**Kick-off: standard-size brushless digital servo, high voltage**

Our radio-control customers need a strong servo for helicopter swashplates, large control surfaces and car steering. We will build 20,000 a year on our own lines. Our service bench must be able to replace the gears with hand tools.

It is a brushless digital servo that turns a horn to the angle its receiver commands.

**Performance**
- Stall torque 2.06 N·m at 7.4 V; 60° in 0.12 s running free.
- Duty: 0.82 N·m through a five-minute flight from cold. A blocked output must not burn it out.
- It must hold stall torque against a pushrod on a 20 mm horn, pulling in any direction.
- Commanded travel is 60° each way. After a control fault it must not turn past 100° either way, even at stall torque.
- Free play at the output: 1° at most.

**What it fits**
- A standard tray: opening 41 × 20.5 mm, and four fixings on 48.8 × 10.2 mm that take the usual rubber grommets in 4.8 mm holes. The mounting face lies 27.5 mm above the servo's base.
- Existing horns: 25-tooth spline, 5.95 mm across, with an M3 screw.
- The receiver: three-pole plug at 2.54 mm pitch with the supply in the middle, and at least 250 mm of free lead. Command pulses run from 1 to 2 ms.
- Supply: 6.0 to 7.4 V, and 8.4 V from a freshly charged pack.

**Limits**
- Height over everything, output included: 45 mm.
- Mass with lead: 70 g.
- It works in dust, splashes and vibration.

Materials, processes and suppliers are open. Tell me early about any target that you cannot meet.

# The design

I start with the loads at the horn. Stall torque on a 20 mm horn means a side pull of 2.06 / 0.020 = 103 N, above the case and in any direction. The speed, 60° in 0.12 s, is 500°/s or 83 rpm. The tray leaves 41 × 20.5 mm for everything below the ears, so I take a body of 40 × 20 mm.

**Fitting 227:1 over a 17 mm motor**

A motor with a 17 mm can fits that body, with 17.6 mm between the walls. I buy a frameless set: a 15.4 × 7 mm stator, 2,650 rpm/V and 2.0 Ω. Running free on about 7.15 V it makes 18,950 rpm, so the ratio must be about 227. At stall it draws 7.4 / 2.08 Ω = 3.56 A and gives 12.8 mN·m. With 71% efficiency, 12.8 mN·m × 226.8 × 0.71 = 2.06 N·m.

Three stages would lose less in friction. With 2.9:1 in the last mesh, though, the other two need 8.8:1 each. That is an 88-tooth wheel at module 0.3, 26 mm across in a 20 mm case. I use four stages: 10:50 and 11:49 at module 0.3, 10:35 at 0.4 and 11:32 at 0.5. Set in one line, their centres span 9 + 9 + 9 + 10.75 = 37.75 mm, longer than the room inside. So the train folds back on itself. The first and third gears share a centre pin. The second turns above the motor on a short pin, which stands in a hood over the motor pinion. Motor and output are then 19.75 mm apart.

The last mesh carries 2.06 / 0.008 = 258 N. Over 3.5 mm of shared face at module 0.5, with a tooth-form factor of about 2.7, that is 258 / (3.5 × 0.5) × 2.7 ≈ 400 MPa. Brass would yield, so the output gear, all three compound pinions and the second and third wheels are case-hardening steel 16MnCr5. The motor pinion sees only 12.8 / 1.5 = 8.5 N and can be brass; its wheel is 7075 aluminium, which saves mass. Each compound gear is hobbed as two pieces and pressed together, because a hob cannot run out beside a larger wheel. The pinion's teeth are ground down to stubs, which also key the wheel.

The centre pin takes about 148 N at its lower end, 5.6 mm from the last mesh: 148 × 5.6 / 0.78 mm³ ≈ 1,060 MPa. It has to be hardened bearing steel, ground to 1.995 mm. Brass bushes spread its load into the plastic.

Moulded seats scatter, so each mesh has 0.04 to 0.05 mm of backlash and tolerates its centres closing by about 0.05 mm. At the spline the teeth then give 0.47°, of which the last mesh gives 0.045 / 8 rad = 0.32°.

**Holding the horn's side pull**

Two ball bearings carry the output, 8.45 mm apart. The obvious place for the lower one is in the deck. There the first wheel's rim comes within 3.1 mm of the output axis, so a 12 mm bearing would have to sink below the deck and push the position sensor down. I put it inside the output wheel instead, on a stub of the deck.

The horn pulls 5 mm above the upper bearing, and the mesh pushes with 258 / cos 20° = 274 N. The upper bearing (6 × 10 × 2.5 mm) takes 103 × 13.45 / 8.45 + 274 × 1.4 / 8.45 = 209 N. The lower (6 × 12 × 3 mm) takes 290 N when the pull reverses. Their static ratings are 218 and 295 N, so the lower one has only 2% in hand and is to be tested at stall. A pull 1 mm higher up adds 103 / 8.45 = 12 N to each and overloads both. With the upper bearing and the horn 1 mm lower, the upper would take 224 N, 3% too much; the height limit leaves room for that millimetre. A 6 × 12 × 3 mm bearing up there would carry more, but it goes in between the stop lugs. They and the rib would have to move out over the output wheel's teeth, where the hob runs out. The stub bends at 290 × 1.5 / 18 mm³ ≈ 24 MPa, or about 50 at its 0.2 mm root radius. Moist glass-filled nylon breaks near 100, but hot, repeated stalls are still to be worked out. Ribs brace it below that level.

Only the outer rings are pressed in. The inner rings slide on their shafts, so the output gear lifts out by hand.

The output gear is metal-injection moulded, since its stop rib and sensor slot cannot be turned. It is then tapped, hobbed, hardened at the wheel, ground and nickel-plated. The rib meets two lugs in the top case at 90° either way. At stall that is 2.06 / 0.00605 = 340 N on about 1.9 × 2.3 mm, just under 80 MPa on the nylon. I expect the lugs to survive a fault at that, but not daily use. The rotor's 0.03 J at full speed comes on top; that blow must be worked out. The lug pushes 3.8 mm below the upper bearing, the same way as the 94 N that part the last mesh. The lower bearing then takes 340 × 3.8 / 8.45 + 94 × 7.05 / 8.45 = 231 N that way and 258 × 7.05 / 8.45 = 215 N across it, 316 N together. That is 7% over its static rating, so a fault may dent its races slightly; this is to be tested too, but first it needs a stronger bearing.

**Sensing, heat and the case**

A potentiometer reads the output directly through a coupling in the hollow stub. Reading an earlier gear would leave the last mesh's play outside the control loop. Three Hall sensors time the motor.

At 0.82 N·m the motor draws 1.42 A, and 1.42² × 2.0 = 4 W heats the winding. Blocked at stall it makes 25 W in 2.5 g of copper, or 25 / (2.5 × 0.385) ≈ 26 K each second. The controller must therefore act within seconds, so there is a thermistor under the coils and a shunt in the bridges' return. The shunt also lets it hold 3.6 A on a full 8.4 V pack, which would otherwise add 14% to every load above. I estimate that the sealed case sheds the heat of 0.65 N·m without limit.

An aluminium case would shed more. But I estimate the nylon case at 13 g; in aluminium with the same walls it is about 26 g, and the servo passes 70 g. The case is PA6-GF30 in three mouldings, with 1.2 mm main walls and 0.5° of draft. The deck is part of the middle one, so one moulding holds the stub, the motor's pilot and the lower pin seats. The motor can lies in heat-conducting paste.

Ring seals lie in both joints, outside the four screws. O-rings seal the shaft and the screw heads, and a rubber grommet seals the lead. The grommet stands 0.8 mm out of the wall, so the body still passes the tray at 40.8 mm.

**Putting it together, and opening it again**

The motor, coupling and potentiometer go into the middle case from below. The lead is threaded through its grommet and soldered to the loose control board, and the potentiometer's plug goes in on a service loop. The board slides over nine rigid motor terminals, soldered from its open underside. The first gear slips under the hood; then come the pins and the second, output and third gears. The top case lowers straight on. Four 2 × 28 mm screws rise from the bottom cover into it and clamp all three parts.

For service, those four screws free every gear but the motor pinion, which is pressed on its shaft under the hood. The board is less kind: it comes out with the motor, or nine joints must be unsoldered. For the pinion, we therefore supply the service bench with a spare motor that has pinion, board and lead already fitted. A worn pinion then costs all four, and the exchange is still to be tried with hand tools.

**Against the brief**

- Stall torque: 2.06 N·m calculated with a cold winding, with no margin; to be tested. One second's stall warms it by 26 K and costs 9%, so holding it needs a stronger motor.
- Speed: 60° in 0.12 s calculated, with no margin; to be tested.
- Five-minute duty and blocked output: to be tested.
- Pushrod load at stall: carried by calculation in the worst direction at mid-spline, with 4% in hand at the upper bearing and 2% at the lower; a higher pull needs stronger bearings; to be tested.
- Travel: 60° each way is met; the stops stand at 90°, and the lugs' strength at stall is to be tested, with the lower bearing, which is then 7% over its static rating and must first give way to a stronger one; the 100° limit is open until both are settled.
- Free play: to be tested. I estimate 0.9° with the bearings and bores included. Centres 0.05 mm too wide would add 0.4° and miss the limit, so the moulded seats must be held closer or the gears matched.
- Tray: met, 40.8 × 20 mm through the opening, with the holes and mounting face as given. The servo goes in tilted, lead end first, because the bent lead needs more than the 0.2 mm left.
- Horn: met, 25 teeth, 5.95 mm, M3.
- Plug and lead: met, with about 285 mm free.
- Command pulses: read by the microcontroller; to be tested.
- Supply to 8.4 V: to be tested with the current limit.
- Height: met, 41.9 mm.
- Mass: met, about 60 g.
- Dust, splashes and vibration: to be tested.
- Gear replacement: met for the output gear and the three compound gears, with a screwdriver and pliers; missed for the motor pinion, which is changed only together with motor, board and lead. This stays open: the pinion must come off by itself, or the service bench be asked whether the exchange will do.
- 20,000 a year: the moulded and hobbed parts suit it; not costed.

design.py (build123d, millimetres) builds the pieces and their assembly, and ends with product, the parts list, where each made piece names the folder of its shop programs. Its other words: bodies: what moves as one, the first standing still; joins: how the copies of a body hold; joints: a tree, each at 0 in the pose drawn; stops: copies that meet at the end of a range; couples: gears, screws, belts and cables; cables: drawn only; order: each copy with the way it comes from, and how far; show: about six seconds of the product at work; yearly: how many are made in a year; spec: the ratings, loads, sizes and flows of such a product; drives: what moves each axis; tools: tool points with their payload. Part 1 of 2:

FILE: design.py
"""Standard-size high-voltage brushless digital servo: four spur stages, two output ball bearings, 25-tooth spline."""
import math
from collections import namedtuple
from functools import cache

from build123d import *


UP = (Align.CENTER, Align.CENTER, Align.MIN)

# ---------------------------------------------------------------- case, outside
LENGTH, WIDTH, CORNER_R, ROOM_R, WALL, DRAFT = 40, 20, 1.5, 0.6, 1.2, 0.5
LOW_SEAM = 2.4  # bottom cover to middle case
TOP_SEAM = 23.5
EAR_Z, EAR_T, EAR_SPAN, EAR_W, EAR_R = 27.5, 2.5, 54.5, 18.4, 1
EAR_EDGE_R, EAR_FLARE_R, EAR_COVE, FLAT_BLEND_R, BOSS_BLEND_R, RIB_EDGE_R = 0.3, 1.5, 0.5, 0.8, 0.6, 0.2  # moulded blends
MOUNT_PITCH, MOUNT_D, MOUNT_SLOT = (48.8, 10.2), 4.8, 3.2  # standard servo tray: four rubber grommets
RIB_SPAN, RIB_W, RIB_H = 49, 1.7, 0.8
LEAN, EDGE_R = 8, 0.6  # the walls lean in above the ears
TOP_Z, LABEL_Z, STEP_X = 35.2, 34.9, 0.4
NOSE_X, NOSE_SLOPE = -17.4, 50
ARCH = [(-2, 34.85), (10.4, 33.9), (21, 31.6)]  # the roof falls toward the motor end
FLAT_END, FLAT_W, FLAT_FOOT_END, FLAT_FOOT_W, FLAT_FOOT_Z = 14.1, 17, 16, 17.8, 32.3
NOTCH_D, PAD_D = 5.5, 3.1
LABEL_X, LABEL_L, LABEL_W, LABEL_T, LABEL_GAP = 8.1, 10.3, 15.6, 0.2, 0.15
BOSS_FOOT_D, BOSS_D, BOSS_Z, RING_D, RING_Z = 13.2, 11.8, 37.3, 9.6, 37.7
SPLINE_TEETH, SPLINE_D, SPLINE_ROOT_D, SPLINE_Z, SPLINE_TOP, SPLINE_CROWN_R = 25, 5.95, 5.25, 37.8, 41.9, 0.6  # 25T servo spline, straight, so that a horn pushes on snug
HORN_THREAD, HORN_THREAD_DEPTH, HORN_SINK_D, HORN_CORE_D, HORN_CORE_DEPTH = 3, 6, 3.2, 2.5, 8  # M3 horn screw

# ---------------------------------------------------------------- gear train
# A mesh's backlash is the thinning of its two gears, and takes up the scatter of the moulded seats; in the last two meshes most of it comes off the wheel, whose tips are wide
Gear = namedtuple("Gear", "module teeth shift thinning")
SHIFT, PRESSURE_ANGLE = 0.4, 20
MOTOR_PINION, FIRST_WHEEL = Gear(0.3, 10, SHIFT, 0.02), Gear(0.3, 50, -SHIFT, 0.03)
FIRST_PINION, SECOND_WHEEL = Gear(0.3, 11, SHIFT, 0.02), Gear(0.3, 49, -SHIFT, 0.02)
SECOND_PINION, THIRD_WHEEL = Gear(0.4, 10, SHIFT, 0.012), Gear(0.4, 35, -SHIFT, 0.028)
THIRD_PINION, OUTPUT_WHEEL = Gear(0.5, 11, SHIFT, 0.01), Gear(0.5, 32, -SHIFT, 0.035)
STAGES = [(THIRD_PINION, OUTPUT_WHEEL), (SECOND_PINION, THIRD_WHEEL), (FIRST_PINION, SECOND_WHEEL), (MOTOR_PINION, FIRST_WHEEL)]
STAGE_RATIOS = [wheel.teeth / pinion.teeth for pinion, wheel in STAGES]  # 226.8 : 1 in all
OUTPUT_X = -9.75
CENTRE_X = OUTPUT_X + OUTPUT_WHEEL.module * (OUTPUT_WHEEL.teeth + THIRD_PINION.teeth) / 2
MOTOR_X = CENTRE_X + FIRST_WHEEL.module * (FIRST_WHEEL.teeth + MOTOR_PINION.teeth) / 2
# The gears on each pin have 0.2 of end play, and wheels that pass each other 0.35 or more between them
FIRST_Z, FIRST_FACE, FIRST_LENGTH, FIRST_SEAT_D, FIRST_PILOT_D = 22.95, 1, 3, 3.6, 3.1
SECOND_Z, SECOND_FACE, SECOND_LENGTH, SECOND_SEAT_D, SECOND_PILOT_D = 24.3, 1.3, 4.35, 4.4, 3.8
BELL_D, BELL_BORE, BELL_DEPTH, BELL_WEB = 8.8, 7, 3.7, 1.55  # the second wheel's hub covers the hood
THIRD_Z, THIRD_FACE, THIRD_LENGTH, THIRD_SEAT_D, THIRD_PILOT_D = 26, 2.2, 6.4, 5.9, 5.2
THRUST_D, THRUST_H = 3.8, 0.25  # the third pinion's nose keeps its wheel off the top case, the end bush and the upper bearing
OUTPUT_Z, OUTPUT_FACE, OUTPUT_FLOAT, HUB_D, SKIRT_D = 25.6, 4, 0.15, 6.6, 14  # the float, under the upper bearing, keeps the case from pinching the balls
PINION_Z, PINION_FACE = 22.4, 1.8
SEAT_PRESS, SHAFT_PRESS, BREAK = 0.015, 0.02, 0.1  # the stub teeth's ground tips in their wheel; motor shaft in its pinion; broken edges
PIN_BORE, PIN_D, PIN_CHAMFER, BORE_SINK = 2, 1.995, 0.2, 0.15  # the pins stand snug in the bushes and the hood
GEAR_BORE = 2.02
BUSH_SEAT_D, BUSH_D, BUSH_L, DECK_BUSH_Z, TOP_BUSH_Z, BUSH_BOSS_D = 4, 4.04, 1.4, 21.5, 32.5, 6
END_PIN_Z, PIN_TOP = 26.2, 33.7
STOP_W, STOP_R, STOP_TOP, TRAVEL = 2, 7, 32.25, 90  # a rib on the output wheel meets two lugs in the top case, with 340 N at stall
LUG_BACK, LUG_Y, LUG_Z = 4.2, 5.1, 29.9

# ---------------------------------------------------------------- bearings and seals
# Stalled against a 20 mm horn that pulls the worst way, the lower bearing takes 290 N and the upper 209 N; their static ratings are 295 and 218 N
# Each bearing is fast by its outer ring alone and slides on its shaft, so that nothing is pressed or pulled through the balls
Bearing = namedtuple("Bearing", "bore outer width chamfer")
UPPER, LOWER, SMALL = Bearing(6, 10, 2.5, 0.15), Bearing(6, 12, 3, 0.2), Bearing(1.5, 4, 2, 0.08)  # MR106 and MR126, both open; F681XZZ
UPPER_Z, HOUSING_Z, LOWER_Z, SMALL_FLANGE_D, SMALL_FLANGE_T = 33.6, 32.6, 24.9, 5, 0.6  # the upper bearing sits 1 mm up its housing, which spreads the two
STEEL_PRESS, RESIN_PRESS, SLIDE, GLUE_GAP, LEAD_IN = 0.01, 0.04, 0.005, 0.04, 0.3  # on the diameter; chamfer at a seat's mouth
JOURNAL_D, STUB_D, STUB_ROOT_R = UPPER.bore - SLIDE, LOWER.bore - 2 * SLIDE, 0.2
LOWER_RELIEF_D, LOWER_RELIEF, LOWER_SHOULDER_D, UPPER_RELIEF_D = 10.8, 0.25, 7.3, 7.25
SHAFT_CORD, SHAFT_GLAND_H, SHAFT_HOLE_D = 0.8, 0.95, 6.2  # squeezed 22%
RAMP_D, RAMP_ANGLE = 5.6, 20  # the spline's gaps run out on a cone, which leads the O-ring onto the journal (ISO 3601-2)
SEAL_CORD, GLAND_H, GLAND_W = 0.6, 0.45, 0.78  # squeezed 25%, filled 81%; both glands lie in the middle case, outside the screws
SCREW_CORD, SCREW_GLAND_D, SCREW_GLAND_H = 0.5, 3.25, 0.39  # squeezed 22%

# ---------------------------------------------------------------- case, inside
SCREW_PITCH, SCREW_D, SCREW_L, SCREW_HOLE_D, SCREW_PILOT_D = (34.4, 14.4), 2, 28, 2.2, 1.7
PILOT_TOPS, INSIDE_R = (33.2, 31.2), 0.35  # the pilots are cored up to the roof at each end
HEAD_BORE_D, HEAD_Z, POST_D = 4, 1.75, 5.6
CORNER_CUT = 21.85  # x + y along the faces of the top case's screw columns
LIP_T, LIP_H, LIP_PLAY, WHEEL_ROOM = 0.8, 0.8, 0.05, 0.25
TOP_WALL, RIM_T, RIM_PLAY, PILOT_PLAY = 1.35, 1.5, 0.02, 0.02  # the deck's rim and the motor's pilot set the gears' centres
DECK_Z, DECK_UNDER, MOTOR_FACE = 22.6, 21.2, 20.7
BRACE_T, BRACE_X, BRACE_TOP = 1.2, 2, 24.6  # ribs that carry the lower bearing's load into the rim
HOOD_D, HOOD_BORE, HOOD_ROOF_D, HOOD_UNDER, HOOD_TOP, HOOD_MOUTH = 6.5, 4.7, 4.4, 25.55, 27.95, 1.1
POCKET_D, POCKET_WALL, POCKET_Z, POCKET_BACK, POCKET_FRONT = 17.1, 1, 9, 5.4, 4.2
LEDGE_XS, LEDGE_W, LEDGE_H = (OUTPUT_X, -1, 14.5), 0.9, 0.9
BOARD_Z, BOARD_T, BOARD_L, BOARD_W, BOARD_NOTCH, BOARD_PLAY = 3.3, 0.8, 37.2, 17.2, 2.9, 0.2
PAD_L, PAD_W, PAD_T, PAD_CUT = 34.4, 14.4, 1.5, 4.5  # the foam bears on the board's parts and lifts it against the ledges
LEAD_Z, WIRE_D, NOTCH_W, NOTCH_TOP = 7, 1.3, 6, 9.2
GROMMET_W, GROMMET_H, GROMMET_FLANGE, GROMMET_NOSE = 7.6, 5.4, 0.9, 0.8  # case and nose pass the standard tray's cut-out of 41 x 20.5
GROMMET_SQUEEZE, GROMMET_RISE, RIBBON_WEB = 0.15, 0.5, 0.5  # it is larger than its notch, and grips the lead

# ---------------------------------------------------------------- position sensor
COUPLING_D, COUPLING_HOLE_D, COUPLING_Z, COUPLING_FLAT, COUPLING_PLAY = 3, 3.2, 15.9, 1, 0.02
COLLAR_D, COLLAR_Z, COLLAR_T = 4.4, 19.2, 0.9
TAB_W, TAB_T, TAB_TOP, SLOT_L, SLOT_W, SLOT_TOP = 2.6, 1.4, 30.5, 4.4, 1.5, 30.9
CRUSH_D, CRUSH_X, CRUSH = 0.5, 0.75, 0.04  # crush ribs take up the play at both ends of the coupling
POT_Z, POT_H, POT_D, POT_ROTOR_D, POT_NECK_D, POT_NECK_H = 15.6, 3.1, 10.6, 5, 7, 0.4
POT_SCREW_R, POT_SCREW_ANGLE = 7.2, 53
POT_LUG_Z, POT_LUG_T, POT_SCREW_D, POT_SCREW_L, POT_PILOT_D, POT_BOSS_D = 16.2, 0.8, 1.7, 5, 1.4, 3.4
POT_PIN_X, POT_PIN_PITCH, WIPER_D, WIPER_Z, WIPER_T = 7, 2, 8, 1.4, 0.8
SOCKET_AT, SOCKET_PITCH, SOCKET_W, SOCKET_H, SOCKET_MOUTH, SOCKET_BACK = (-2.8, -4.4), 1, 5, 2.9, -2.6, 1.65  # JST SH, three poles, side entry
SENSOR_PLUG_L, SENSOR_PLUG_W, SENSOR_PLUG_T, SENSOR_PLUG_IN, SENSOR_PLUG_GRIP = 5, 3.6, 1.7, 3, 0.02
SIGNAL_WIRE_D, LOOP_X, LOOP_TOP = 0.6, -11.8, 13.4  # the sensor's lead lies in a loop, and reaches 20 mm out of the open case

# ---------------------------------------------------------------- motor
CAN_D, CAN_BORE, CAN_STEP_D, CAN_Z, CAN_WALL, CAN_PILOT_D, CAN_PILOT_H = 17, 15.4, 14.5, 5.5, 1.8, 6, 0.8
MOTOR_SCREW_D, MOTOR_SCREW_L, MOTOR_SCREW_Y, MOTOR_SCREW_Z = 1.6, 3, 6, 22
STATOR_D, STATOR_BORE, STATOR_Z, STATOR_L, STATOR_SLOTS, STATOR_YOKE, STATOR_TOOTH, END_TURN = CAN_BORE - GLUE_GAP, 7.5, 10.3, 7, 6, 1.1, 1.8, 1.3
MAGNET_D, MAGNET_Z, MAGNET_TOP, SLEEVE_D, SHAFT_FLAT = 7, 9, 17.7, 2.1, 0.55
CAP_Z, CAP_T, KEY_W, KEY_H, PEG_D, PEG_Y = 4.7, 2, 2, 1, 1.2, 6
SHAFT_D, ROTOR_FLOAT = SMALL.bore - SLIDE, 0.1  # the rotor's end play, with the end cap home on the can's rim
HALL_D, HALL_HOLE_D, HALL_T = 15, 2.8, 0.8
# Rigid terminals leave the motor's rear and pass through the control board: three from the stator, six from the Hall board
TERMINAL_R, PHASE_ANGLES, HALL_ANGLES = 6.2, (-28, 0, 28), [180 + 15 * (k - 2.5) for k in range(6)]
PHASE_PIN_D, PHASE_HOLE_D, HALL_PIN_D, HALL_PIN_HOLE_D, TERMINAL_SLOT_W, PIN_PROUD = 0.8, 1.1, 0.5, 0.75, 1.2, 0.5
LEAD_PAD_X, LEAD_PAD_PITCH = -14.2, 1.9

# ---------------------------------------------------------------- plug: keyed three-pole servo plug, 2.54 pitch
PLUG_L, PLUG_W, PLUG_T, PLUG_PITCH, KEY_RIB_L, KEY_RIB_W = 15, 7.8, 2.8, 2.54, 7.8, 1.1
PLUG_AT, PLUG_HEADING = (-56.7, 6.1), -24
CONTACT_L, CONTACT_W, CONTACT_X = 11, 1.7, 3

LOWER_TOP, UPPER_TOP, BOARD_TOP, HALL_Z = LOWER_Z + LOWER.width, UPPER_Z + UPPER.width, BOARD_Z + BOARD_T, CAP_Z + CAP_T
FRONT_BEARING_Z, LINK_Z = MOTOR_FACE - CAN_WALL - SMALL_FLANGE_T, STATOR_Z - END_TURN
TERMINAL_Z, LOW_GLAND, TOP_GLAND = BOARD_Z - PIN_PROUD, WALL + LIP_PLAY - GLAND_W, TOP_WALL + RIM_PLAY - GLAND_W
SCREW_SPOTS = [(i * SCREW_PITCH[0] / 2, j * SCREW_PITCH[1] / 2) for i in (-1, 1) for j in (-1, 1)]
POT_SPOTS = [(side * POT_SCREW_R * math.cos(math.radians(POT_SCREW_ANGLE)), side * POT_SCREW_R * math.sin(math.radians(POT_SCREW_ANGLE))) for side in (-1, 1)]


# ================================================================ outlines and forms that pieces share
def level(z):
    return Plane.XY.offset(z)


def polar(r, degrees):
    return (r * math.cos(math.radians(degrees)), r * math.sin(math.radians(degrees)))


def run_of(height, degrees=DRAFT):
    """How far a drafted wall moves in over that height."""
    return height * math.tan(math.radians(degrees))


def tip_d(gear):
    return gear.module * (gear.teeth + 2 + 2 * gear.shift)


def plan(inset=0.0):
    """The case seen from above, or a line that far inside it."""
    radius = CORNER_R - inset if inset < WALL / 4 else max(ROOM_R + WALL - inset, 0.3)
    with BuildSketch(mode=Mode.PRIVATE) as outline:
        RectangleRounded(LENGTH - 2 * inset, WIDTH - 2 * inset, radius)
    return outline.sketch


def gear_room(inset=0.0):
    """The room inside the top case's walls and screw columns."""
    x, y, cut = LENGTH / 2 - TOP_WALL - inset, WIDTH / 2 - TOP_WALL - inset, CORNER_CUT - inset * math.sqrt(2)
    half = [(x, y - cut + x - y), (x, cut - x), (cut - y, y), (y - cut, y)]
    with BuildSketch(mode=Mode.PRIVATE) as outline:
        Polygon(*half, *[(-a, -b) for a, b in half], align=None)
        fillet(outline.vertices(), 2 - inset)
    return outline.sketch


def teeth(gear, tip=None, root=None):
    """An involute spur gear's outline, with a tooth on +X."""
    angle, pitch_r = math.radians(PRESSURE_ANGLE), gear.module * gear.teeth / 2
    base_r, tip_r = pitch_r * math.cos(angle), (tip or tip_d(gear)) / 2
    root_r = root / 2 if root else pitch_r - gear.module * (1.25 - gear.shift)
    thick = gear.module * (math.pi / 2 + 2 * gear.shift * math.tan(angle)) - gear.thinning

    def half(r):
        at = math.acos(min(1, base_r / r))
        return math.degrees(thick / 2 / pitch_r + math.tan(angle) - angle - math.tan(at) + at)

    foot, step, edges = max(base_r, root_r + (0 if root else 0.45 * gear.module)), 360 / gear.teeth, []
    flank = (foot, (foot + tip_r) / 2, tip_r)
    for middle in (k * step for k in range(gear.teeth)):
        edges += [Edge.make_three_point_arc(*(polar(r, middle + side * half(r)) for r in flank)) for side in (-1, 1)]
        edges.append(Edge.make_three_point_arc(*(polar(tip_r, middle + side * half(tip_r)) for side in (-1, 0, 1))))
        edges.append(Edge.make_three_point_arc(polar(foot, middle + half(foot)), polar(root_r, middle + step / 2), polar(foot, middle + step - half(foot))))
    face = Face(Wire(edges))
    return face if face.normal_at().Z > 0 else -face


def seat_hole(pinion, seat_d, pilot_d):
    """The broached hole that grips a pinion's stub teeth by their tips; the flanks fit size for size, and key it."""
    return teeth(pinion, seat_d - SEAT_PRESS, pilot_d)


def section(*points):
    """Half a turned section, (radius, z), to revolve about Z."""
    with BuildSketch(Plane.XZ, mode=Mode.PRIVATE) as outline:
        Polygon(*points, align=None)
    return outline.sketch


def flatted(d, flat):
    """A round with one flat, which faces +Y."""
    with BuildSketch(mode=Mode.PRIVATE) as outline:
        Circle(d / 2)
        with Locations((0, flat)):
            Rectangle(d, d, align=(Align.CENTER, Align.MIN), mode=Mode.SUBTRACT)
    return outline.sketch


def post(x, y, d, z0, z1, draft=DRAFT):
    """A drafted round that is d across at z0 and narrows toward z1."""
    way = 1 if z1 > z0 else -1
    seat = Plane((x, y, z0), x_dir=(0, 1, 0), z_dir=(0, 0, way))
    return Solid.make_cone(d / 2, d / 2 - run_of(abs(z1 - z0), draft), abs(z1 - z0), seat) if draft else Solid.make_cylinder(d / 2, abs(z1 - z0), seat)


def drafted(outline, z0, z1, draft=DRAFT):
    """A prism that has that outline at z0 and narrows toward z1."""
    face = outline.faces()[0].moved(Location((0, 0, z0)))
    face = face if face.normal_at().Z * (z1 - z0) > 0 else -face
    return Solid.extrude_taper(face, (0, 0, z1 - z0), draft)


def patch(x0, x1, width, y=0.0, radius=0.0):
    with BuildSketch(mode=Mode.PRIVATE) as outline:
        with Locations(((x0 + x1) / 2, y)):
            RectangleRounded(x1 - x0, width, radius) if radius else Rectangle(x1 - x0, width)
    return outline.sketch


# ================================================================ case
def roof(inset, arched):
    """The top case above the ears, under its flat roof at the output end or its arched roof at the motor end."""
    shoulder = EAR_Z + EAR_T
    with BuildPart(mode=Mode.PRIVATE) as body:
        add(drafted(plan(inset + run_of(EAR_T)) if not inset else patch(inset - LENGTH / 2 + run_of(EAR_T), LENGTH / 2 - inset - run_of(EAR_T), WIDTH - 2 * inset - 2 * run_of(EAR_T), radius=CORNER_R), shoulder, TOP_Z + 1.5, LEAN))
        with BuildSketch(Plane.XZ):
            with BuildLine():
                if arched:
                    ThreePointArc(*[(x, z - inset) for x, z in ARCH])
                    Polyline((ARCH[2][0], ARCH[2][1] - inset), (ARCH[2][0], TOP_SEAM), (ARCH[0][0], TOP_SEAM), (ARCH[0][0], ARCH[0][1] - inset))
                else:
                    crest = NOSE_X + run_of(inset, NOSE_SLOPE / 2)
                    Polyline((crest, TOP_Z - inset), (LENGTH / 4, TOP_Z - inset), (LENGTH / 4, TOP_SEAM), (crest - run_of(TOP_Z - inset - TOP_SEAM, 90 - NOSE_SLOPE), TOP_SEAM), close=True)
            make_face()
        extrude(amount=WIDTH, both=True, mode=Mode.INTERSECT)
        if inset in (0, WALL):
            tops = [f for f in body.faces() if f.normal_at().Z > 0.5]
            ends = (ARCH[0][0], LENGTH / 4)[not arched]
            fillet([e for f in tops for e in f.edges() if abs(e.center().X - ends) > 0.01 or e.length < WIDTH / 2], INSIDE_R if inset else EDGE_R)
        split(bisect_by=Plane.YZ.offset(STEP_X - inset), keep=Keep.TOP if arched else Keep.BOTTOM)
    return body.part


def label_flat(inset):
    """The level flat that rises out of the arch and carries the label."""
    with BuildPart(mode=Mode.PRIVATE) as body:
        for z, end, width, radius in ((FLAT_FOOT_Z, FLAT_FOOT_END, FLAT_FOOT_W, 1), (LABEL_Z, FLAT_END, FLAT_W, 0.7)):
            with BuildSketch(level(z - inset)):
                add(patch(-LENGTH / 8, end - inset * 0.6, width - 2 * inset, radius=radius))
        loft(ruled=True)
        if not inset:
            fillet(body.edges().group_by(Axis.Z)[-1], EDGE_R / 2)
        split(bisect_by=Plane.YZ.offset(STEP_X - inset), keep=Keep.TOP)
    return body.part


def top_room(inset):
    """What lies that far inside the top case's skin, above the ears."""
    with BuildPart(mode=Mode.PRIVATE) as room:
        add([roof(inset, False), roof(inset, True), label_flat(inset)])
    return room.part


@cache
def make_top_case():
    shoulder = EAR_Z + EAR_T
    with BuildPart() as hollow:
        add(top_room(WALL))
        add(drafted(patch(-LENGTH / 2, LENGTH / 2, WIDTH), TOP_SEAM, shoulder))
        add(drafted(gear_room(), TOP_SEAM, TOP_Z), mode=Mode.INTERSECT)
        # bearing housing, bush bosses, the rib that ties them, and the two stop lugs
        add(post(OUTPUT_X, 0, UPPER.outer + 2 * WALL, TOP_Z, HOUSING_Z), mode=Mode.SUBTRACT)
        add([post(x, 0, BUSH_BOSS_D, TOP_Z, HOUSING_Z - 0.02) for x in (CENTRE_X, MOTOR_X)], mode=Mode.SUBTRACT)
        add(drafted(patch(OUTPUT_X, MOTOR_X, LIP_T), TOP_Z, HOUSING_Z + 0.2), mode=Mode.SUBTRACT)
        add(drafted(patch(MOTOR_X, FLAT_FOOT_END, BUSH_BOSS_D - 0.2), TOP_Z, HOUSING_Z + 0.1), mode=Mode.SUBTRACT)
        for side in (-1, 1):
            face = OUTPUT_X + STOP_W / 2 - run_of(TOP_Z - OUTPUT_Z - OUTPUT_FACE)
            add(drafted(patch(face, OUTPUT_X + LUG_BACK, WIDTH / 2 - LUG_Y, side * (WIDTH / 2 + LUG_Y) / 2), TOP_Z, LUG_Z), mode=Mode.SUBTRACT)
    with BuildPart() as ears:
        # their sides flare into the case's corners, and a cove joins their tops to the end walls
        with BuildSketch(mode=Mode.PRIVATE) as outline:
            add([patch(-EAR_SPAN / 2, EAR_SPAN / 2, EAR_W, radius=EAR_R), plan(0.05)])
            fillet(outline.vertices().filter_by(lambda v: abs(abs(v.Y) - EAR_W / 2) < 0.01 and abs(v.X) < LENGTH / 2), EAR_FLARE_R)
        extrude(outline.sketch.moved(Location((0, 0, EAR_Z))), EAR_T, dir=(0, 0, 1))
        draft(ears.faces().filter_by(lambda f: abs(f.normal_at().Z) < 0.1), level(EAR_Z), DRAFT)
        with BuildSketch(level(EAR_Z)):
            with GridLocations(*MOUNT_PITCH, 2, 2):
                Circle(MOUNT_D / 2)
            with GridLocations(EAR_SPAN, MOUNT_PITCH[1], 2, 2):
                Rectangle(MOUNT_D, MOUNT_SLOT)
        extrude(amount=EAR_T, mode=Mode.SUBTRACT)
        fillet(ears.edges().group_by(Axis.Z)[-1], EAR_EDGE_R)
        with BuildSketch(Plane.XZ):
            with BuildLine():
                toe, head = (LENGTH / 2 + EAR_COVE, shoulder), (LENGTH / 2 - EAR_COVE / 4, shoulder + EAR_COVE)
                RadiusArc(toe, head, 1.5 * EAR_COVE)
                Polyline(head, (head[0], shoulder), toe)
            make_face()
            mirror(about=Plane.YZ)
        extrude(amount=WIDTH / 2 - CORNER_R, both=True)
    with BuildPart() as ribs:
        add(drafted(patch(-RIB_SPAN / 2, RIB_SPAN / 2, RIB_W), shoulder, shoulder + RIB_H, LEAN))
        fillet(ribs.edges().group_by(Axis.Z)[-1].filter_by(Axis.Y), EDGE_R)
        fillet(ribs.edges().group_by(Axis.Z)[-1].filter_by(Axis.X), RIB_EDGE_R)
    with BuildPart() as case:
        add([drafted(plan(), EAR_Z, z) for z in (TOP_SEAM, shoulder)])
        add(top_room(0))
        fillet(case.edges().filter_by(lambda e: FLAT_END < e.center().X < FLAT_FOOT_END and abs(e.center().Z - FLAT_FOOT_Z - 0.8) < 0.3), FLAT_BLEND_R)  # foot of the label flat's slope
        add([ears.part, ribs.part])
        # round notch and pad over the centre pin, and the label's recess
        add(post(CENTRE_X, 0, NOTCH_D, LABEL_Z, RING_Z, 0), mode=Mode.SUBTRACT)
        add(post(CENTRE_X, 0, PAD_D, LABEL_Z, TOP_Z, LEAN))
        with BuildSketch(level(LABEL_Z)):
            with Locations((LABEL_X, 0)):
                RectangleRounded(LABEL_L + 2 * LABEL_GAP, LABEL_W + 2 * LABEL_GAP, 0.4)
        extrude(amount=-LABEL_T, mode=Mode.SUBTRACT)
        # output boss
        with BuildPart(mode=Mode.PRIVATE) as boss:
            revolve(section((0, TOP_Z), (BOSS_FOOT_D / 2, TOP_Z), (BOSS_D / 2, BOSS_Z), (RING_D / 2, BOSS_Z), (RING_D / 2 - 0.1, RING_Z), (0, RING_Z)), Axis.Z)
            fillet(boss.edges().filter_by(GeomType.CIRCLE).filter_by(lambda e: abs(e.radius - BOSS_D / 2) < 0.01 or e.center().Z > BOSS_Z + 0.1), 0.25)
        with Locations((OUTPUT_X, 0)):
            add(boss.part)
        fillet(case.edges().filter_by(GeomType.CIRCLE).filter_by(lambda e: abs(e.radius - BOSS_FOOT_D / 2) < 0.01), BOSS_BLEND_R)
        add(hollow.part, mode=Mode.SUBTRACT)
        # bearing seat with its lead-in, O-ring gland and shaft hole
        with BuildPart(mode=Mode.PRIVATE) as bore:
            gland_top, seat = UPPER_TOP + SHAFT_GLAND_H, (UPPER.outer - RESIN_PRESS) / 2
            revolve(section((0, HOUSING_Z), (UPPER.outer / 2 + 0.16, HOUSING_Z), (UPPER.outer / 2 + 0.15, UPPER_Z), (seat, UPPER_Z + LEAD_IN), (seat, UPPER_TOP), (UPPER_RELIEF_D / 2 + 0.6, UPPER_TOP), (UPPER_RELIEF_D / 2, UPPER_TOP + 0.1), (UPPER_RELIEF_D / 2, gland_top), (SHAFT_HOLE_D / 2, gland_top), (SHAFT_HOLE_D / 2, RING_Z), (0, RING_Z)), Axis.Z)
        with Locations((OUTPUT_X, 0)):
            add(bore.part, mode=Mode.SUBTRACT)
        for x in (CENTRE_X, MOTOR_X):
            add([post(x, 0, BUSH_SEAT_D, TOP_BUSH_Z, TOP_BUSH_Z + BUSH_L, 0), post(x, 0, BUSH_SEAT_D + 0.35, TOP_BUSH_Z, TOP_BUSH_Z + 0.4, 30)], mode=Mode.SUBTRACT)
        # screw pilots with their lead-ins
        for x, y in SCREW_SPOTS:
            add([post(x, y, SCREW_PILOT_D, TOP_SEAM, PILOT_TOPS[x > 0]), post(x, y, SCREW_HOLE_D, TOP_SEAM, TOP_SEAM + 0.5, 30)], mode=Mode.SUBTRACT)
    return case.part


def hood_bore():
    """The room round the motor pinion; it leans enough for steel to shut on steel at the hood's mouth."""
    return Solid.make_cone(HOOD_BORE / 2 + 0.05, HOOD_ROOF_D / 2, HOOD_UNDER - MOTOR_FACE - CAN_PILOT_H, Plane((MOTOR_X, 0, MOTOR_FACE + CAN_PILOT_H)))


@cache
def make_middle_case():
    with BuildPart() as pocket:
        # the wall round the motor, and the thicker deck that it bears on
        add(post(MOTOR_X, 0, POCKET_D + 2 * POCKET_WALL + 4 * run_of(MOTOR_FACE - POCKET_Z), DECK_UNDER, POCKET_Z))
        add(drafted(patch(MOTOR_X - POCKET_BACK, MOTOR_X + LENGTH, WIDTH + 2), DECK_UNDER, POCKET_Z))
        add(post(MOTOR_X, 0, POCKET_D + 2 * run_of(MOTOR_FACE - POCKET_Z), POCKET_Z, MOTOR_FACE), mode=Mode.SUBTRACT)
        add(drafted(patch(MOTOR_X + POCKET_FRONT, MOTOR_X + 2 * LENGTH, 2 * WIDTH), POCKET_Z, MOTOR_FACE), mode=Mode.SUBTRACT)
        add(post(MOTOR_X, 0, POCKET_D + 0.6, POCKET_Z, POCKET_Z + 1, 15), mode=Mode.SUBTRACT)
        add(post(CENTRE_X, 0, BUSH_BOSS_D, DECK_UNDER, MOTOR_FACE, 0))
    with BuildPart() as hollow:
        add(drafted(plan(WALL), LOW_SEAM, DECK_UNDER))
        fillet(hollow.edges().group_by(Axis.Z)[-1], INSIDE_R)
        add(pocket.part, mode=Mode.SUBTRACT)
        for side in (-1, 1):
            # ledges that hold the board down
            wall_y = side * (WIDTH / 2 - WALL)
            add([drafted(patch(x - LEDGE_W / 2 - 0.15, x + LEDGE_W / 2 + 0.15, 2 * LEDGE_H + 0.3, wall_y), DECK_UNDER, BOARD_TOP) for x in LEDGE_XS], mode=Mode.SUBTRACT)
        # the potentiometer's screw bosses and pilot ring
        add([post(OUTPUT_X + x, y, POT_BOSS_D, DECK_UNDER, POT_LUG_Z + POT_LUG_T) for x, y in POT_SPOTS], mode=Mode.SUBTRACT)
        add(post(OUTPUT_X, 0, POT_NECK_D + 2 * LIP_T, DECK_UNDER, POT_Z + POT_H + 0.05), mode=Mode.SUBTRACT)
        add(post(OUTPUT_X, 0, POT_NECK_D + 0.1, POT_Z + POT_H, DECK_UNDER))
    with BuildPart() as hood:
        add(post(MOTOR_X, 0, HOOD_D, DECK_Z, HOOD_TOP))
        add(drafted(patch(MOTOR_X - HOOD_MOUTH, MOTOR_X + HOOD_D, 2 * HOOD_D), DECK_Z, HOOD_TOP), mode=Mode.INTERSECT)
        add(post(MOTOR_X, 0, HOOD_ROOF_D, HOOD_UNDER, HOOD_TOP))
    with BuildPart() as rim:
        # it locates the top case, and stands higher beside the output, where the load is
        for top, end in ((TOP_SEAM + LIP_H, LENGTH / 2), (BRACE_TOP, OUTPUT_X + BRACE_X + BRACE_T / 2)):
            add(drafted(gear_room(RIM_PLAY) & patch(-LENGTH / 2, end, WIDTH), TOP_SEAM, top, 0))
            chamfer(rim.edges().group_by(Axis.Z)[-1], 0.2)
    with BuildPart() as wells:
        with BuildSketch(level(DECK_Z)):
            add(gear_room(RIM_PLAY + RIM_T))
            add([patch(x - BRACE_T / 2, x + BRACE_T / 2, WIDTH) for x in (OUTPUT_X - BRACE_X, OUTPUT_X + BRACE_X)], mode=Mode.SUBTRACT)
            add(patch(-LENGTH / 2, OUTPUT_X, BRACE_T), mode=Mode.SUBTRACT)
            with Locations((CENTRE_X, 0)):
                Circle(tip_d(FIRST_WHEEL) / 2 + WHEEL_ROOM)
        extrude(amount=BRACE_TOP - DECK_Z)
        add(post(MOTOR_X, 0, tip_d(SECOND_WHEEL) + 2 * WHEEL_ROOM, SECOND_Z - 0.4, BRACE_TOP, 0))
    with BuildPart() as case:
        add(drafted(plan(), LOW_SEAM, TOP_SEAM))
        extrude((plan(TOP_GLAND) - plan(TOP_GLAND + GLAND_W)).moved(Location((0, 0, TOP_SEAM))), GLAND_H, dir=(0, 0, -1), mode=Mode.SUBTRACT)  # upper seal gland
        add(rim.part)
        add(wells.part, mode=Mode.SUBTRACT)
        add(hollow.part, mode=Mode.SUBTRACT)
        add(hood.part)
        add(hood_bore(), mode=Mode.SUBTRACT)
        add(post(MOTOR_X, 0, PIN_BORE, HOOD_TOP, END_PIN_Z, 0), mode=Mode.SUBTRACT)
        add(post(MOTOR_X, 0, PIN_BORE + 0.3, HOOD_TOP, HOOD_TOP - 0.4, 30), mode=Mode.SUBTRACT)
        # stub for the lower bearing, which slides down to its shoulder; it is relieved for the first wheel and bored for the sensor coupling
        with BuildPart(mode=Mode.PRIVATE) as stub:
            top, seat = LOWER_TOP - 0.1, STUB_D / 2
            revolve(section((0, DECK_Z), (LOWER_SHOULDER_D / 2 + 0.05, DECK_Z), (LOWER_SHOULDER_D / 2, LOWER_Z), (seat, LOWER_Z), (seat, top - LEAD_IN), (seat - 0.15, top), (0, top)), Axis.Z)
            fillet(stub.edges().filter_by(GeomType.CIRCLE).filter_by(lambda e: abs(e.radius - seat) < 0.01).sort_by(Axis.Z)[0], STUB_ROOT_R)
            add(post(CENTRE_X - OUTPUT_X, 0, tip_d(FIRST_WHEEL) + 2 * WHEEL_ROOM + 2 * run_of(top - DECK_Z), top, DECK_Z), mode=Mode.SUBTRACT)
        with Locations((OUTPUT_X, 0)):
            add(stub.part)
        add([post(OUTPUT_X, 0, COUPLING_HOLE_D + 0.1, DECK_UNDER, LOWER_TOP), post(OUTPUT_X, 0, COUPLING_HOLE_D + 0.5, DECK_UNDER, DECK_UNDER + 0.5, 30)], mode=Mode.SUBTRACT)
        # centre bush seat, motor pilot and screw holes
        add([post(CENTRE_X, 0, BUSH_SEAT_D, DECK_Z, DECK_BUSH_Z, 0), post(CENTRE_X, 0, BUSH_SEAT_D + 0.3, DECK_Z, DECK_Z - 0.4, 30)], mode=Mode.SUBTRACT)
        add(post(MOTOR_X, 0, CAN_PILOT_D + PILOT_PLAY, MOTOR_FACE, MOTOR_FACE + CAN_PILOT_H + 0.1, 0), mode=Mode.SUBTRACT)
        for side in (-1, 1):
            add([post(MOTOR_X, side * MOTOR_SCREW_Y, MOTOR_SCREW_D + 0.2, MOTOR_FACE, DECK_Z, 0), post(MOTOR_X, side * MOTOR_SCREW_Y, 2 * MOTOR_SCREW_D + 0.3, MOTOR_SCREW_Z, BRACE_TOP, 0)], mode=Mode.SUBTRACT)
        add([post(OUTPUT_X + x, y, POT_PILOT_D, POT_LUG_Z + POT_LUG_T, DECK_UNDER + 0.55) for x, y in POT_SPOTS], mode=Mode.SUBTRACT)
        add([post(x, y, SCREW_HOLE_D, MOTOR_FACE, TOP_SEAM, 0) for x, y in SCREW_SPOTS], mode=Mode.SUBTRACT)
        # lower seal gland, and the notch for the lead's grommet
        extrude(plan(LOW_GLAND).moved(Location((0, 0, LOW_SEAM))), GLAND_H, dir=(0, 0, 1), mode=Mode.SUBTRACT)
        add(lead_notch(), mode=Mode.SUBTRACT)
    return case.part


def lead_notch(wider=0.0, higher=0.0):
    return drafted(patch(-LENGTH / 2 - 2 * WALL, -LENGTH / 2 + 2 * WALL, NOTCH_W + 2 * wider), LOW_SEAM, NOTCH_TOP + higher, 3)


@cache
def make_bottom_cover():
    with BuildPart() as hollow:
        extrude(plan(WALL + LIP_PLAY + LIP_T).moved(Location((0, 0, WALL))), BOARD_TOP, dir=(0, 0, 1))
        add([post(x, y, POST_D, WALL, BOARD_Z - BOARD_PLAY) for x, y in SCREW_SPOTS], mode=Mode.SUBTRACT)
        fillet(hollow.edges().group_by(Axis.Z)[0], INSIDE_R)
    with BuildPart() as cover:
        add(drafted(plan(), LOW_SEAM, 0))
        fillet(cover.edges().group_by(Axis.Z)[0], 0.4)
        # the lip carries the seal; its corners rise through the board's notches and locate the cover
        extrude(plan(WALL + LIP_PLAY).moved(Location((0, 0, LOW_SEAM))), BOARD_TOP - LOW_SEAM, dir=(0, 0, 1))
        chamfer(cover.edges().group_by(Axis.Z)[-1], 0.2)
        with BuildSketch(level(BOARD_Z - BOARD_PLAY)):
            Rectangle(LENGTH, BOARD_W - 2 * (BOARD_NOTCH - BOARD_PLAY))
            Rectangle(BOARD_L - 2 * (BOARD_NOTCH - BOARD_PLAY), WIDTH)
        extrude(amount=BOARD_TOP, mode=Mode.SUBTRACT)
        add(hollow.part, mode=Mode.SUBTRACT)
        for d, top in ((HEAD_BORE_D, HEAD_Z), (SCREW_GLAND_D, HEAD_Z + SCREW_GLAND_H), (SCREW_HOLE_D, BOARD_TOP)):
            add([post(x, y, d, 0, top, 0) for x, y in SCREW_SPOTS], mode=Mode.SUBTRACT)
    return cover.part


@cache
def make_label():
    with BuildPart() as label:
        with BuildSketch():
            RectangleRounded(LABEL_L, LABEL_W, 0.4)
        extrude(amount=LABEL_T)
    return label.part


def pad_outline():
    x, y = PAD_L / 2, PAD_W / 2
    half = [(x, PAD_CUT - y), (x, y - PAD_CUT), (x - PAD_CUT, y), (PAD_CUT - x, y)]
    return half + [(-a, -b) for a, b in half]


@cache
def make_insulating_pad():
    with BuildPart() as pad:
        with BuildSketch() as outline:
            Polygon(*pad_outline(), align=None)
            fillet(outline.vertices(), 1)
        extrude(amount=PAD_T)
    return pad.part


def ribbon_hole():
    """Three joined holes, each smaller than its core."""
    with BuildSketch(Plane.YZ, mode=Mode.PRIVATE) as outline:
        with GridLocations(WIRE_D, 0, 3, 1):
            Circle((WIRE_D - GROMMET_SQUEEZE) / 2)
        Rectangle(2 * WIRE_D, RIBBON_WEB)
    return outline.sketch


@cache
def make_lead_grommet():
    """Its origin lies where the lead passes the end wall's outer face."""
    at_wall = Location((LENGTH / 2, 0, -LEAD_Z))
    with BuildPart() as grommet:
        add(lead_notch(GROMMET_SQUEEZE, GROMMET_RISE).moved(at_wall))
        add(drafted(patch(0, WALL + 0.1, 2 * NOTCH_W), LOW_SEAM - LEAD_Z, NOTCH_TOP), mode=Mode.INTERSECT)
        with BuildSketch(level(LOW_SEAM - LEAD_Z)):
            add(patch(LOW_GLAND, 2 * WALL, 2 * NOTCH_W))
        extrude(amount=GLAND_H, mode=Mode.SUBTRACT)
        with BuildSketch(level(LOW_SEAM - LEAD_Z)):
            add(patch(WALL, 2 * WALL, 2 * NOTCH_W))
        extrude(amount=BOARD_TOP - LOW_SEAM, mode=Mode.SUBTRACT)
        with BuildSketch(Plane.YZ.offset(WALL + 0.1)):
            RectangleRounded(GROMMET_W, GROMMET_H, 0.6)
        extrude(amount=GROMMET_FLANGE)
        with BuildSketch(Plane.YZ.offset(WALL - 0.1)):
            Rectangle(NOTCH_W - 1, GROMMET_H - 1.4)
        extrude(amount=GROMMET_FLANGE)
        with BuildSketch(Plane.ZY):
            RectangleRounded(GROMMET_H, GROMMET_W, 1.2)
        extrude(amount=GROMMET_NOSE, taper=12)
        with BuildSketch(Plane.ZY.offset(-0.4)):
            Rectangle(GROMMET_H - 1.4, NOTCH_W - 1)
        extrude(amount=0.8)
        extrude(ribbon_hole(), 2 * (WALL + GROMMET_FLANGE), both=True, mode=Mode.SUBTRACT)
    return grommet.part


# ================================================================ gears
def spline(z):
    step = 360 / SPLINE_TEETH
    flanks = ((SPLINE_ROOT_D, -0.44), (SPLINE_D, -0.11), (SPLINE_D, 0.11), (SPLINE_ROOT_D, 0.44))
    with BuildSketch(level(z), mode=Mode.PRIVATE) as outline:
        Polygon(*[polar(d / 2, (k + part) * step) for k in range(SPLINE_TEETH) for d, part in flanks], align=None)
    return outline.sketch


@cache
def output_core(stock=0.0):
    """Skirt, hub, stop rib, journal and spline of the output gear; stock is left on the journal for grinding."""
    shoulder, foot, top = UPPER_Z - OUTPUT_FLOAT - OUTPUT_Z, SPLINE_Z - OUTPUT_Z, SPLINE_TOP - OUTPUT_Z
    journal, lean = JOURNAL_D / 2 + stock, stock / 2
    ramp = foot - run_of(journal - RAMP_D / 2, 90 - RAMP_ANGLE)
    with BuildPart(mode=Mode.PRIVATE) as core:
        extrude(spline(ramp), top - ramp)
        with BuildPart(mode=Mode.INTERSECT) as crown:
            add(post(0, 0, SPLINE_D + 0.05, ramp, top, 0))
            fillet(crown.edges().group_by(Axis.Z)[-1], SPLINE_CROWN_R)
        revolve(section((0, OUTPUT_FACE), (HUB_D / 2 + 0.03, OUTPUT_FACE), (HUB_D / 2, shoulder), (journal + lean, shoulder), (journal, ramp), (RAMP_D / 2, foot), (0, foot)), Axis.Z)
        add(drafted(patch(-STOP_R, 0, STOP_W, radius=0.2), OUTPUT_FACE, STOP_TOP - OUTPUT_Z))
        add([post(0, 0, SKIRT_D, 0, LOWER_Z - OUTPUT_Z), post(0, 0, HUB_D, 0, OUTPUT_FACE, 0)])
    return core.part


def output_hollows(stock=0.0):
    """Lower bearing seat, and the slot for the sensor's tab."""
    seat, mouth, ledge = (LOWER.outer - STEEL_PRESS) / 2 - stock, LOWER_Z - OUTPUT_Z, LOWER_TOP - OUTPUT_Z
    floor = ledge + LOWER_RELIEF
    with BuildPart(mode=Mode.PRIVATE) as hollows:
        revolve(section((0, mouth), (seat + 0.2 + stock, mouth), (seat, mouth + 0.2 + stock), (seat, ledge), (LOWER_RELIEF_D / 2, ledge), (LOWER_RELIEF_D / 2, floor), (0, floor)), Axis.Z)
        with BuildSketch():
            SlotOverall(SLOT_L, SLOT_W)
        extrude(amount=SLOT_TOP - OUTPUT_Z)
    return hollows.part


@cache
def make_output_gear():
    top = SPLINE_TOP - OUTPUT_Z
    with BuildPart() as gear:
        extrude(teeth(OUTPUT_WHEEL), OUTPUT_FACE)
        add(output_core())
        add(output_hollows(), mode=Mode.SUBTRACT)
        with Locations((0, 0, top)):
            CounterSinkHole(HORN_THREAD / 2, HORN_SINK_D / 2, HORN_THREAD_DEPTH, 90)
            Hole(HORN_CORE_D / 2, HORN_CORE_DEPTH)
    return gear.part


def pinion_profile(gear, length, seat_d, seat_l, nose=0.0):
    """A pinion's blank, (radius, z) from the seat's end: its teeth are cut down to stubs where the wheel sits, and a thrust nose may stand before them."""
    seat, tip = seat_d / 2, tip_d(gear) / 2
    thrust = [(THRUST_D / 2, 0), (THRUST_D / 2, nose)] if nose else []
    return [*thrust, (seat - 0.15, nose), (seat, nose + 0.15), (seat, nose + seat_l), (tip, nose + seat_l), (tip, length - BREAK), (tip - BREAK, length)]


def pinion(gear, bore, length, seat_d, seat_l, nose=0.0):
    with BuildPart() as part:
        revolve(section((bore / 2, BORE_SINK), (bore / 2 + BORE_SINK, 0), *pinion_profile(gear, length, seat_d, seat_l, nose), (bore / 2, length)), Axis.Z)
        extrude(teeth(gear, tip=tip_d(gear) + 0.02), length, mode=Mode.INTERSECT)
    return part.part


def wheel(gear, face, hole):
    with BuildPart() as part:
        extrude(teeth(gear), face)
        extrude(hole, face, mode=Mode.SUBTRACT)
    return part.part


@cache
def make_first_pinion():
    return pinion(FIRST_PINION, GEAR_BORE, FIRST_LENGTH, FIRST_SEAT_D, FIRST_FACE)


@cache
def make_second_pinion():
    return pinion(SECOND_PINION, GEAR_BORE, SECOND_LENGTH, SECOND_SEAT_D, BELL_WEB)


@cache
def make_third_pinion():
    return pinion(THIRD_PINION, GEAR_BORE, THIRD_LENGTH, THIRD_SEAT_D, THIRD_FACE, THRUST_H)


@cache
def make_first_wheel():
    return wheel(FIRST_WHEEL, FIRST_FACE, seat_hole(FIRST_PINION, FIRST_SEAT_D, FIRST_PILOT_D))


@cache
def make_third_wheel():
    return wheel(THIRD_WHEEL, THIRD_FACE, seat_hole(THIRD_PINION, THIRD_SEAT_D, THIRD_PILOT_D))


@cache
def make_second_wheel():
    top = BELL_DEPTH + BELL_WEB
    with BuildPart() as gear:
        extrude(teeth(SECOND_WHEEL), SECOND_FACE)
        add(post(0, 0, BELL_D, SECOND_FACE, top, 0))
        chamfer(gear.edges().group_by(Axis.Z)[-1], 0.3)
        add(post(0, 0, BELL_BORE, 0, BELL_DEPTH, 0), mode=Mode.SUBTRACT)
        extrude(seat_hole(SECOND_PINION, SECOND_SEAT_D, SECOND_PILOT_D), top, mode=Mode.SUBTRACT)
    return gear.part


def shaft_hole():
    """Grips the motor shaft and its flat."""
    return flatted(SHAFT_D - SHAFT_PRESS, SHAFT_FLAT - SHAFT_PRESS / 2)


@cache
def make_motor_pinion():
    return wheel(MOTOR_PINION, PINION_FACE, shaft_hole())


def gear_pin(length):
    with BuildPart() as pin:
        Cylinder(PIN_D / 2, length, align=UP)
        chamfer(pin.edges().filter_by(GeomType.CIRCLE), PIN_CHAMFER)
    return pin.part


@cache
def make_centre_pin():
    return gear_pin(PIN_TOP - DECK_BUSH_Z)


@cache
def make_end_pin():
    return gear_pin(PIN_TOP - END_PIN_Z)


@cache
def make_pin_bush():
    """Its seat is knurled."""
    with BuildPart() as bush:
        Cylinder(BUSH_D / 2, BUSH_L, align=UP)
        chamfer(bush.edges().group_by(Axis.Z)[0], BORE_SINK)
        with Locations((0, 0, BUSH_L)):
            CounterSinkHole(PIN_BORE / 2, PIN_BORE / 2 + BORE_SINK, counter_sink_angle=90)
    return bush.part


# ================================================================ position sensor
@cache
def make_sensor_coupling():
    with BuildPart() as coupling:
        extrude(flatted(COUPLING_D, COUPLING_FLAT), COLLAR_Z - COUPLING_Z)
        chamfer(coupling.edges().group_by(Axis.Z)[0], 0.3)
        add(post(0, 0, COLLAR_D, COLLAR_Z - COUPLING_Z, COLLAR_Z + COLLAR_T - COUPLING_Z, 0))
        add(post(0, 0, COUPLING_D, COLLAR_Z - COUPLING_Z, LOWER_TOP - COUPLING_Z, 0))
        with BuildSketch(level(LOWER_TOP - COUPLING_Z)):
            Rectangle(TAB_W, TAB_T)
        extrude(amount=TAB_TOP - LOWER_TOP)
        chamfer(coupling.edges().group_by(Axis.Z)[-1], 0.3)
        # crush ribs: four on the tab, two on the flat and one on the round behind it
        sunk = CRUSH_D / 2 - CRUSH
        ribs = [(i * CRUSH_X, j * (SLOT_W / 2 - sunk), LOWER_TOP, TAB_TOP - 0.4) for i in (-1, 1) for j in (-1, 1)]
        ribs += [(i * CRUSH_X, COUPLING_FLAT + COUPLING_PLAY - sunk, COLLAR_Z, COUPLING_Z + 0.5) for i in (-1, 1)]
        ribs += [(0, sunk - COUPLING_D / 2 - COUPLING_PLAY, COLLAR_Z, COUPLING_Z + 0.5)]
        for x, y, root, end in ribs:
            nose = end + math.copysign(0.25, end - root)
            add([post(x, y, CRUSH_D, root - COUPLING_Z, end - COUPLING_Z, 0), post(x, y, CRUSH_D, end - COUPLING_Z, nose - COUPLING_Z, 35)])
    return coupling.part


@cache
def make_potentiometer():
    with BuildPart() as pot:
        with BuildSketch():
            Circle(POT_D / 2)
            add(patch(0, POT_PIN_X - 1, 3 * POT_PIN_PITCH))
        extrude(amount=POT_H)
        add(post(0, 0, POT_NECK_D, POT_H, POT_H + POT_NECK_H, 0))
        with BuildSketch(level(POT_LUG_Z - POT_Z)):
            SlotCenterToCenter(2 * POT_SCREW_R, POT_BOSS_D, rotation=POT_SCREW_ANGLE)
            with Locations(*POT_SPOTS):
                Circle(POT_SCREW_D / 2 + 0.1, mode=Mode.SUBTRACT)
        extrude(amount=POT_LUG_T)
        with Locations((POT_PIN_X - 0.5, 0, 0.3)), GridLocations(0, POT_PIN_PITCH, 1, 3):
            Box(2.2, 1, 0.3, align=UP)
        add([post(0, 0, POT_ROTOR_D + 0.05, 0, POT_H + POT_NECK_H, 0), post(0, 0, WIPER_D + 0.2, WIPER_Z - 0.03, WIPER_Z + WIPER_T + 0.03, 0)], mode=Mode.SUBTRACT)
    return pot.part


@cache
def make_potentiometer_rotor():
    with BuildPart() as rotor:
        Cylinder(POT_ROTOR_D / 2, COLLAR_Z - POT_Z, align=UP)
        add(post(0, 0, WIPER_D, WIPER_Z, WIPER_Z + WIPER_T, 0))
        extrude(flatted(COUPLING_D + 2 * COUPLING_PLAY, COUPLING_FLAT + COUPLING_PLAY), COLLAR_Z - POT_Z, mode=Mode.SUBTRACT)
    return rotor.part


def sensor_plug_nose(wider=0.0):
    """The plug's section across X, with a key rib low on each side."""
    with BuildSketch(Plane.YZ.offset(SOCKET_MOUTH), mode=Mode.PRIVATE) as outline:
        with Locations((0, SOCKET_H / 2)):
            Rectangle(SENSOR_PLUG_W + wider, SENSOR_PLUG_T + wider)
        with Locations((0, SOCKET_H / 2 - SENSOR_PLUG_T / 4)):
            Rectangle(SENSOR_PLUG_W + 0.5 + wider, SENSOR_PLUG_T / 2 + wider)
    return outline.sketch


@cache
def make_sensor_socket():
    with BuildPart() as socket:
        extrude(patch(SOCKET_MOUTH, SOCKET_BACK, SOCKET_W), SOCKET_H)
        extrude(sensor_plug_nose(), SENSOR_PLUG_IN, mode=Mode.SUBTRACT)
        with Locations((SOCKET_BACK, 0, 0)), GridLocations(0, SOCKET_PITCH, 1, 3):
            Box(1.4, 0.2, 0.3, align=UP)
    return socket.part

@cache
def make_sensor_plug():
    """It shares the socket's origin, and holds in it by friction."""
    with BuildPart() as plug:
        extrude(sensor_plug_nose(SENSOR_PLUG_GRIP), SENSOR_PLUG_IN)
        with BuildSketch(level(0.1)):
            add(patch(SOCKET_MOUTH + SENSOR_PLUG_IN - SENSOR_PLUG_L, SOCKET_MOUTH, SOCKET_W - 1))
        extrude(amount=SOCKET_H - 0.2)
    return plug.part


# ================================================================ motor
@cache
def make_motor_can():
    face, step, seat = MOTOR_FACE - CAN_Z, STATOR_Z + STATOR_L - CAN_Z, (SMALL.outer + GLUE_GAP / 2) / 2
    with BuildPart() as can:
        revolve(section((CAN_BORE / 2 + 0.3, 0), (CAN_D / 2, 0), (CAN_D / 2, face - 0.3), (CAN_D / 2 - 0.3, face), (CAN_PILOT_D / 2, face), (CAN_PILOT_D / 2, face + CAN_PILOT_H - 0.3), (CAN_PILOT_D / 2 - 0.3, face + CAN_PILOT_H), (seat, face + CAN_PILOT_H), (seat, face - CAN_WALL + BORE_SINK), (seat + BORE_SINK, face - CAN_WALL), (CAN_STEP_D / 2, face - CAN_WALL), (CAN_STEP_D / 2, step), (CAN_BORE / 2, step), (CAN_BORE / 2, 0.3)), Axis.Z)
        add([post(0, side * MOTOR_SCREW_Y, MOTOR_SCREW_D, face - CAN_WALL, face, 0) for side in (-1, 1)], mode=Mode.SUBTRACT)
        with Locations((0, CAN_D / 2, 0)):
            Box(KEY_W, 4, KEY_H, align=UP, mode=Mode.SUBTRACT)  # clocks the end cap, and so the Hall sensors
    return can.part


@cache
def make_motor_end_cap():
    rim, spigot, seat, ledge = CAN_Z - CAP_Z, (CAN_BORE - GLUE_GAP) / 2, (SMALL.outer - RESIN_PRESS / 2) / 2, CAP_T - SMALL_FLANGE_T
    with BuildPart() as cap:
        revolve(section((seat, 0), (CAN_D / 2, 0), (CAN_D / 2, rim), (spigot, rim), (spigot, CAP_T - LEAD_IN), (spigot - LEAD_IN, CAP_T), (SMALL_FLANGE_D / 2 + 0.1, CAP_T), (SMALL_FLANGE_D / 2 + 0.1, ledge), (seat + BORE_SINK, ledge), (seat, ledge - BORE_SINK)), Axis.Z)
        with Locations((0, CAN_BORE / 2, rim)):
            Box(KEY_W - 0.1, CAN_D - CAN_BORE - 0.2, KEY_H - 0.1, align=UP)
        add([post(0, side * PEG_Y, PEG_D, CAP_T, CAP_T + HALL_T, 0) for side in (-1, 1)])
        with BuildSketch():
            for angles in (PHASE_ANGLES, HALL_ANGLES):
                SlotArc(Edge.make_three_point_arc(*(polar(TERMINAL_R, a) for a in (angles[0], (angles[0] + angles[-1]) / 2, angles[-1]))), TERMINAL_SLOT_W)
        extrude(amount=CAP_T, mode=Mode.SUBTRACT)
    return cap.part


@cache
def make_stator_core():
    with BuildPart() as core:
        with BuildSketch():
            Circle(STATOR_D / 2)
            Circle(STATOR_D / 2 - STATOR_YOKE, mode=Mode.SUBTRACT)
            Circle(STATOR_BORE / 2 + 0.5)
            with PolarLocations(STATOR_BORE / 2, STATOR_SLOTS, 180 / STATOR_SLOTS):
                Rectangle(2, 0.9, mode=Mode.SUBTRACT)
            with PolarLocations((STATOR_D + STATOR_BORE) / 4 - 0.3, STATOR_SLOTS):
                Rectangle((STATOR_D - STATOR_BORE) / 2, STATOR_TOOTH)
            Circle(STATOR_BORE / 2, mode=Mode.SUBTRACT)
        extrude(amount=STATOR_L)
    return core.part


def terminal_spots(angles, x=0.0):
    return [(x + a, b) for a, b in (polar(TERMINAL_R, angle) for angle in angles)]


def terminal(d, length, collar_d, collar_z, collar_h):
    """A round pin with a pointed foot at z = 0."""
    with BuildPart() as pin:
        Cylinder(d / 2, length, align=UP)
        chamfer(pin.edges().group_by(Axis.Z)[0], 0.3 * d)
        add(post(0, 0, collar_d, collar_z, collar_z + collar_h, 0))
    return pin.part


@cache
def make_stator_winding():
    """Six coils, one round each tooth, the ring of links that joins them in three phases, and the three terminals, round whose heads the phases come wrapped and soldered."""
    inner, outer = STATOR_BORE / 2 + 0.55, STATOR_D / 2 - STATOR_YOKE - 0.45
    with BuildPart() as coil:
        with BuildSketch(Plane.YZ.offset(inner)):
            with Locations((0, STATOR_L / 2)):
                RectangleRounded(STATOR_TOOTH + 2 * END_TURN, STATOR_L + 2 * END_TURN, END_TURN)
                Rectangle(STATOR_TOOTH, STATOR_L, mode=Mode.SUBTRACT)
        extrude(amount=outer - inner)
    with BuildPart() as winding:
        with PolarLocations(0, STATOR_SLOTS):
            add(coil.part)
        with BuildSketch(level(LINK_Z - STATOR_Z)):
            Circle(TERMINAL_R + 0.4)
            Circle(TERMINAL_R - 0.4, mode=Mode.SUBTRACT)
        extrude(amount=END_TURN / 2)
        with Locations(*[(x, y, TERMINAL_Z - STATOR_Z) for x, y in terminal_spots(PHASE_ANGLES)]):
            add(terminal(PHASE_PIN_D, LINK_Z - TERMINAL_Z + 0.3, PHASE_PIN_D + 0.4, LINK_Z - TERMINAL_Z - 0.9, 1))
    return winding.part


@cache
def make_hall_pin():
    """Its collar stops under the Hall board."""
    return terminal(HALL_PIN_D, HALL_Z + HALL_T + PIN_PROUD - TERMINAL_Z, 2 * HALL_PIN_D, HALL_Z - TERMINAL_Z - 0.4, 0.4)


@cache
def make_rotor():
    """Four-pole magnet and its two spacer sleeves on the shaft; z = 0 is the shaft's rear end."""
    top = PINION_Z + PINION_FACE - CAP_Z
    with BuildPart() as rotor:
        extrude(flatted(SHAFT_D, SHAFT_FLAT), top)
        add(post(0, 0, SHAFT_D, 0, PINION_Z - CAP_Z, 0))
        add(post(0, 0, SLEEVE_D, SMALL.width, FRONT_BEARING_Z - ROTOR_FLOAT - CAP_Z, 0))
        add(post(0, 0, MAGNET_D, MAGNET_Z - CAP_Z, MAGNET_TOP - CAP_Z, 0))
        chamfer(rotor.edges().group_by(Axis.Z)[0] + rotor.edges().group_by(Axis.Z)[-1], 0.15)
    return rotor.part


# ================================================================ boards
def hall_outline():
    """It has holes for the shaft and the cap's pegs, and notches that the stator's terminals pass."""
    with BuildSketch(mode=Mode.PRIVATE) as outline:
        Circle(HALL_D / 2)
        Circle(HALL_HOLE_D / 2, mode=Mode.SUBTRACT)
        with GridLocations(0, 2 * PEG_Y, 1, 2):
            Circle(PEG_D / 2 + 0.05, mode=Mode.SUBTRACT)
        for angle in PHASE_ANGLES:
            with Locations(polar(TERMINAL_R + 1, angle)):
                SlotCenterToCenter(2, TERMINAL_SLOT_W, rotation=angle, mode=Mode.SUBTRACT)
    return outline.sketch


@cache
def make_hall_board():
    with BuildPart() as board:
        extrude(hall_outline(), HALL_T)
        with Locations(*terminal_spots(HALL_ANGLES)):
            Hole(HALL_PIN_HOLE_D / 2)
    return board.part


def board_outline():
    """Its corners are notched for the case screws."""
    with BuildSketch(mode=Mode.PRIVATE) as outline:
        Rectangle(BOARD_L, BOARD_W)
        with GridLocations(BOARD_L, BOARD_W, 2, 2):
            RectangleRounded(2 * BOARD_NOTCH, 2 * BOARD_NOTCH, 1.5, mode=Mode.SUBTRACT)
    return outline.sketch


@cache
def make_control_board():
    with BuildPart() as board:
        extrude(board_outline(), BOARD_T)
        for angles, d in ((PHASE_ANGLES, PHASE_HOLE_D), (HALL_ANGLES, HALL_PIN_HOLE_D)):
            with Locations(*terminal_spots(angles, MOTOR_X)):
                Hole(d / 2)
    return board.part
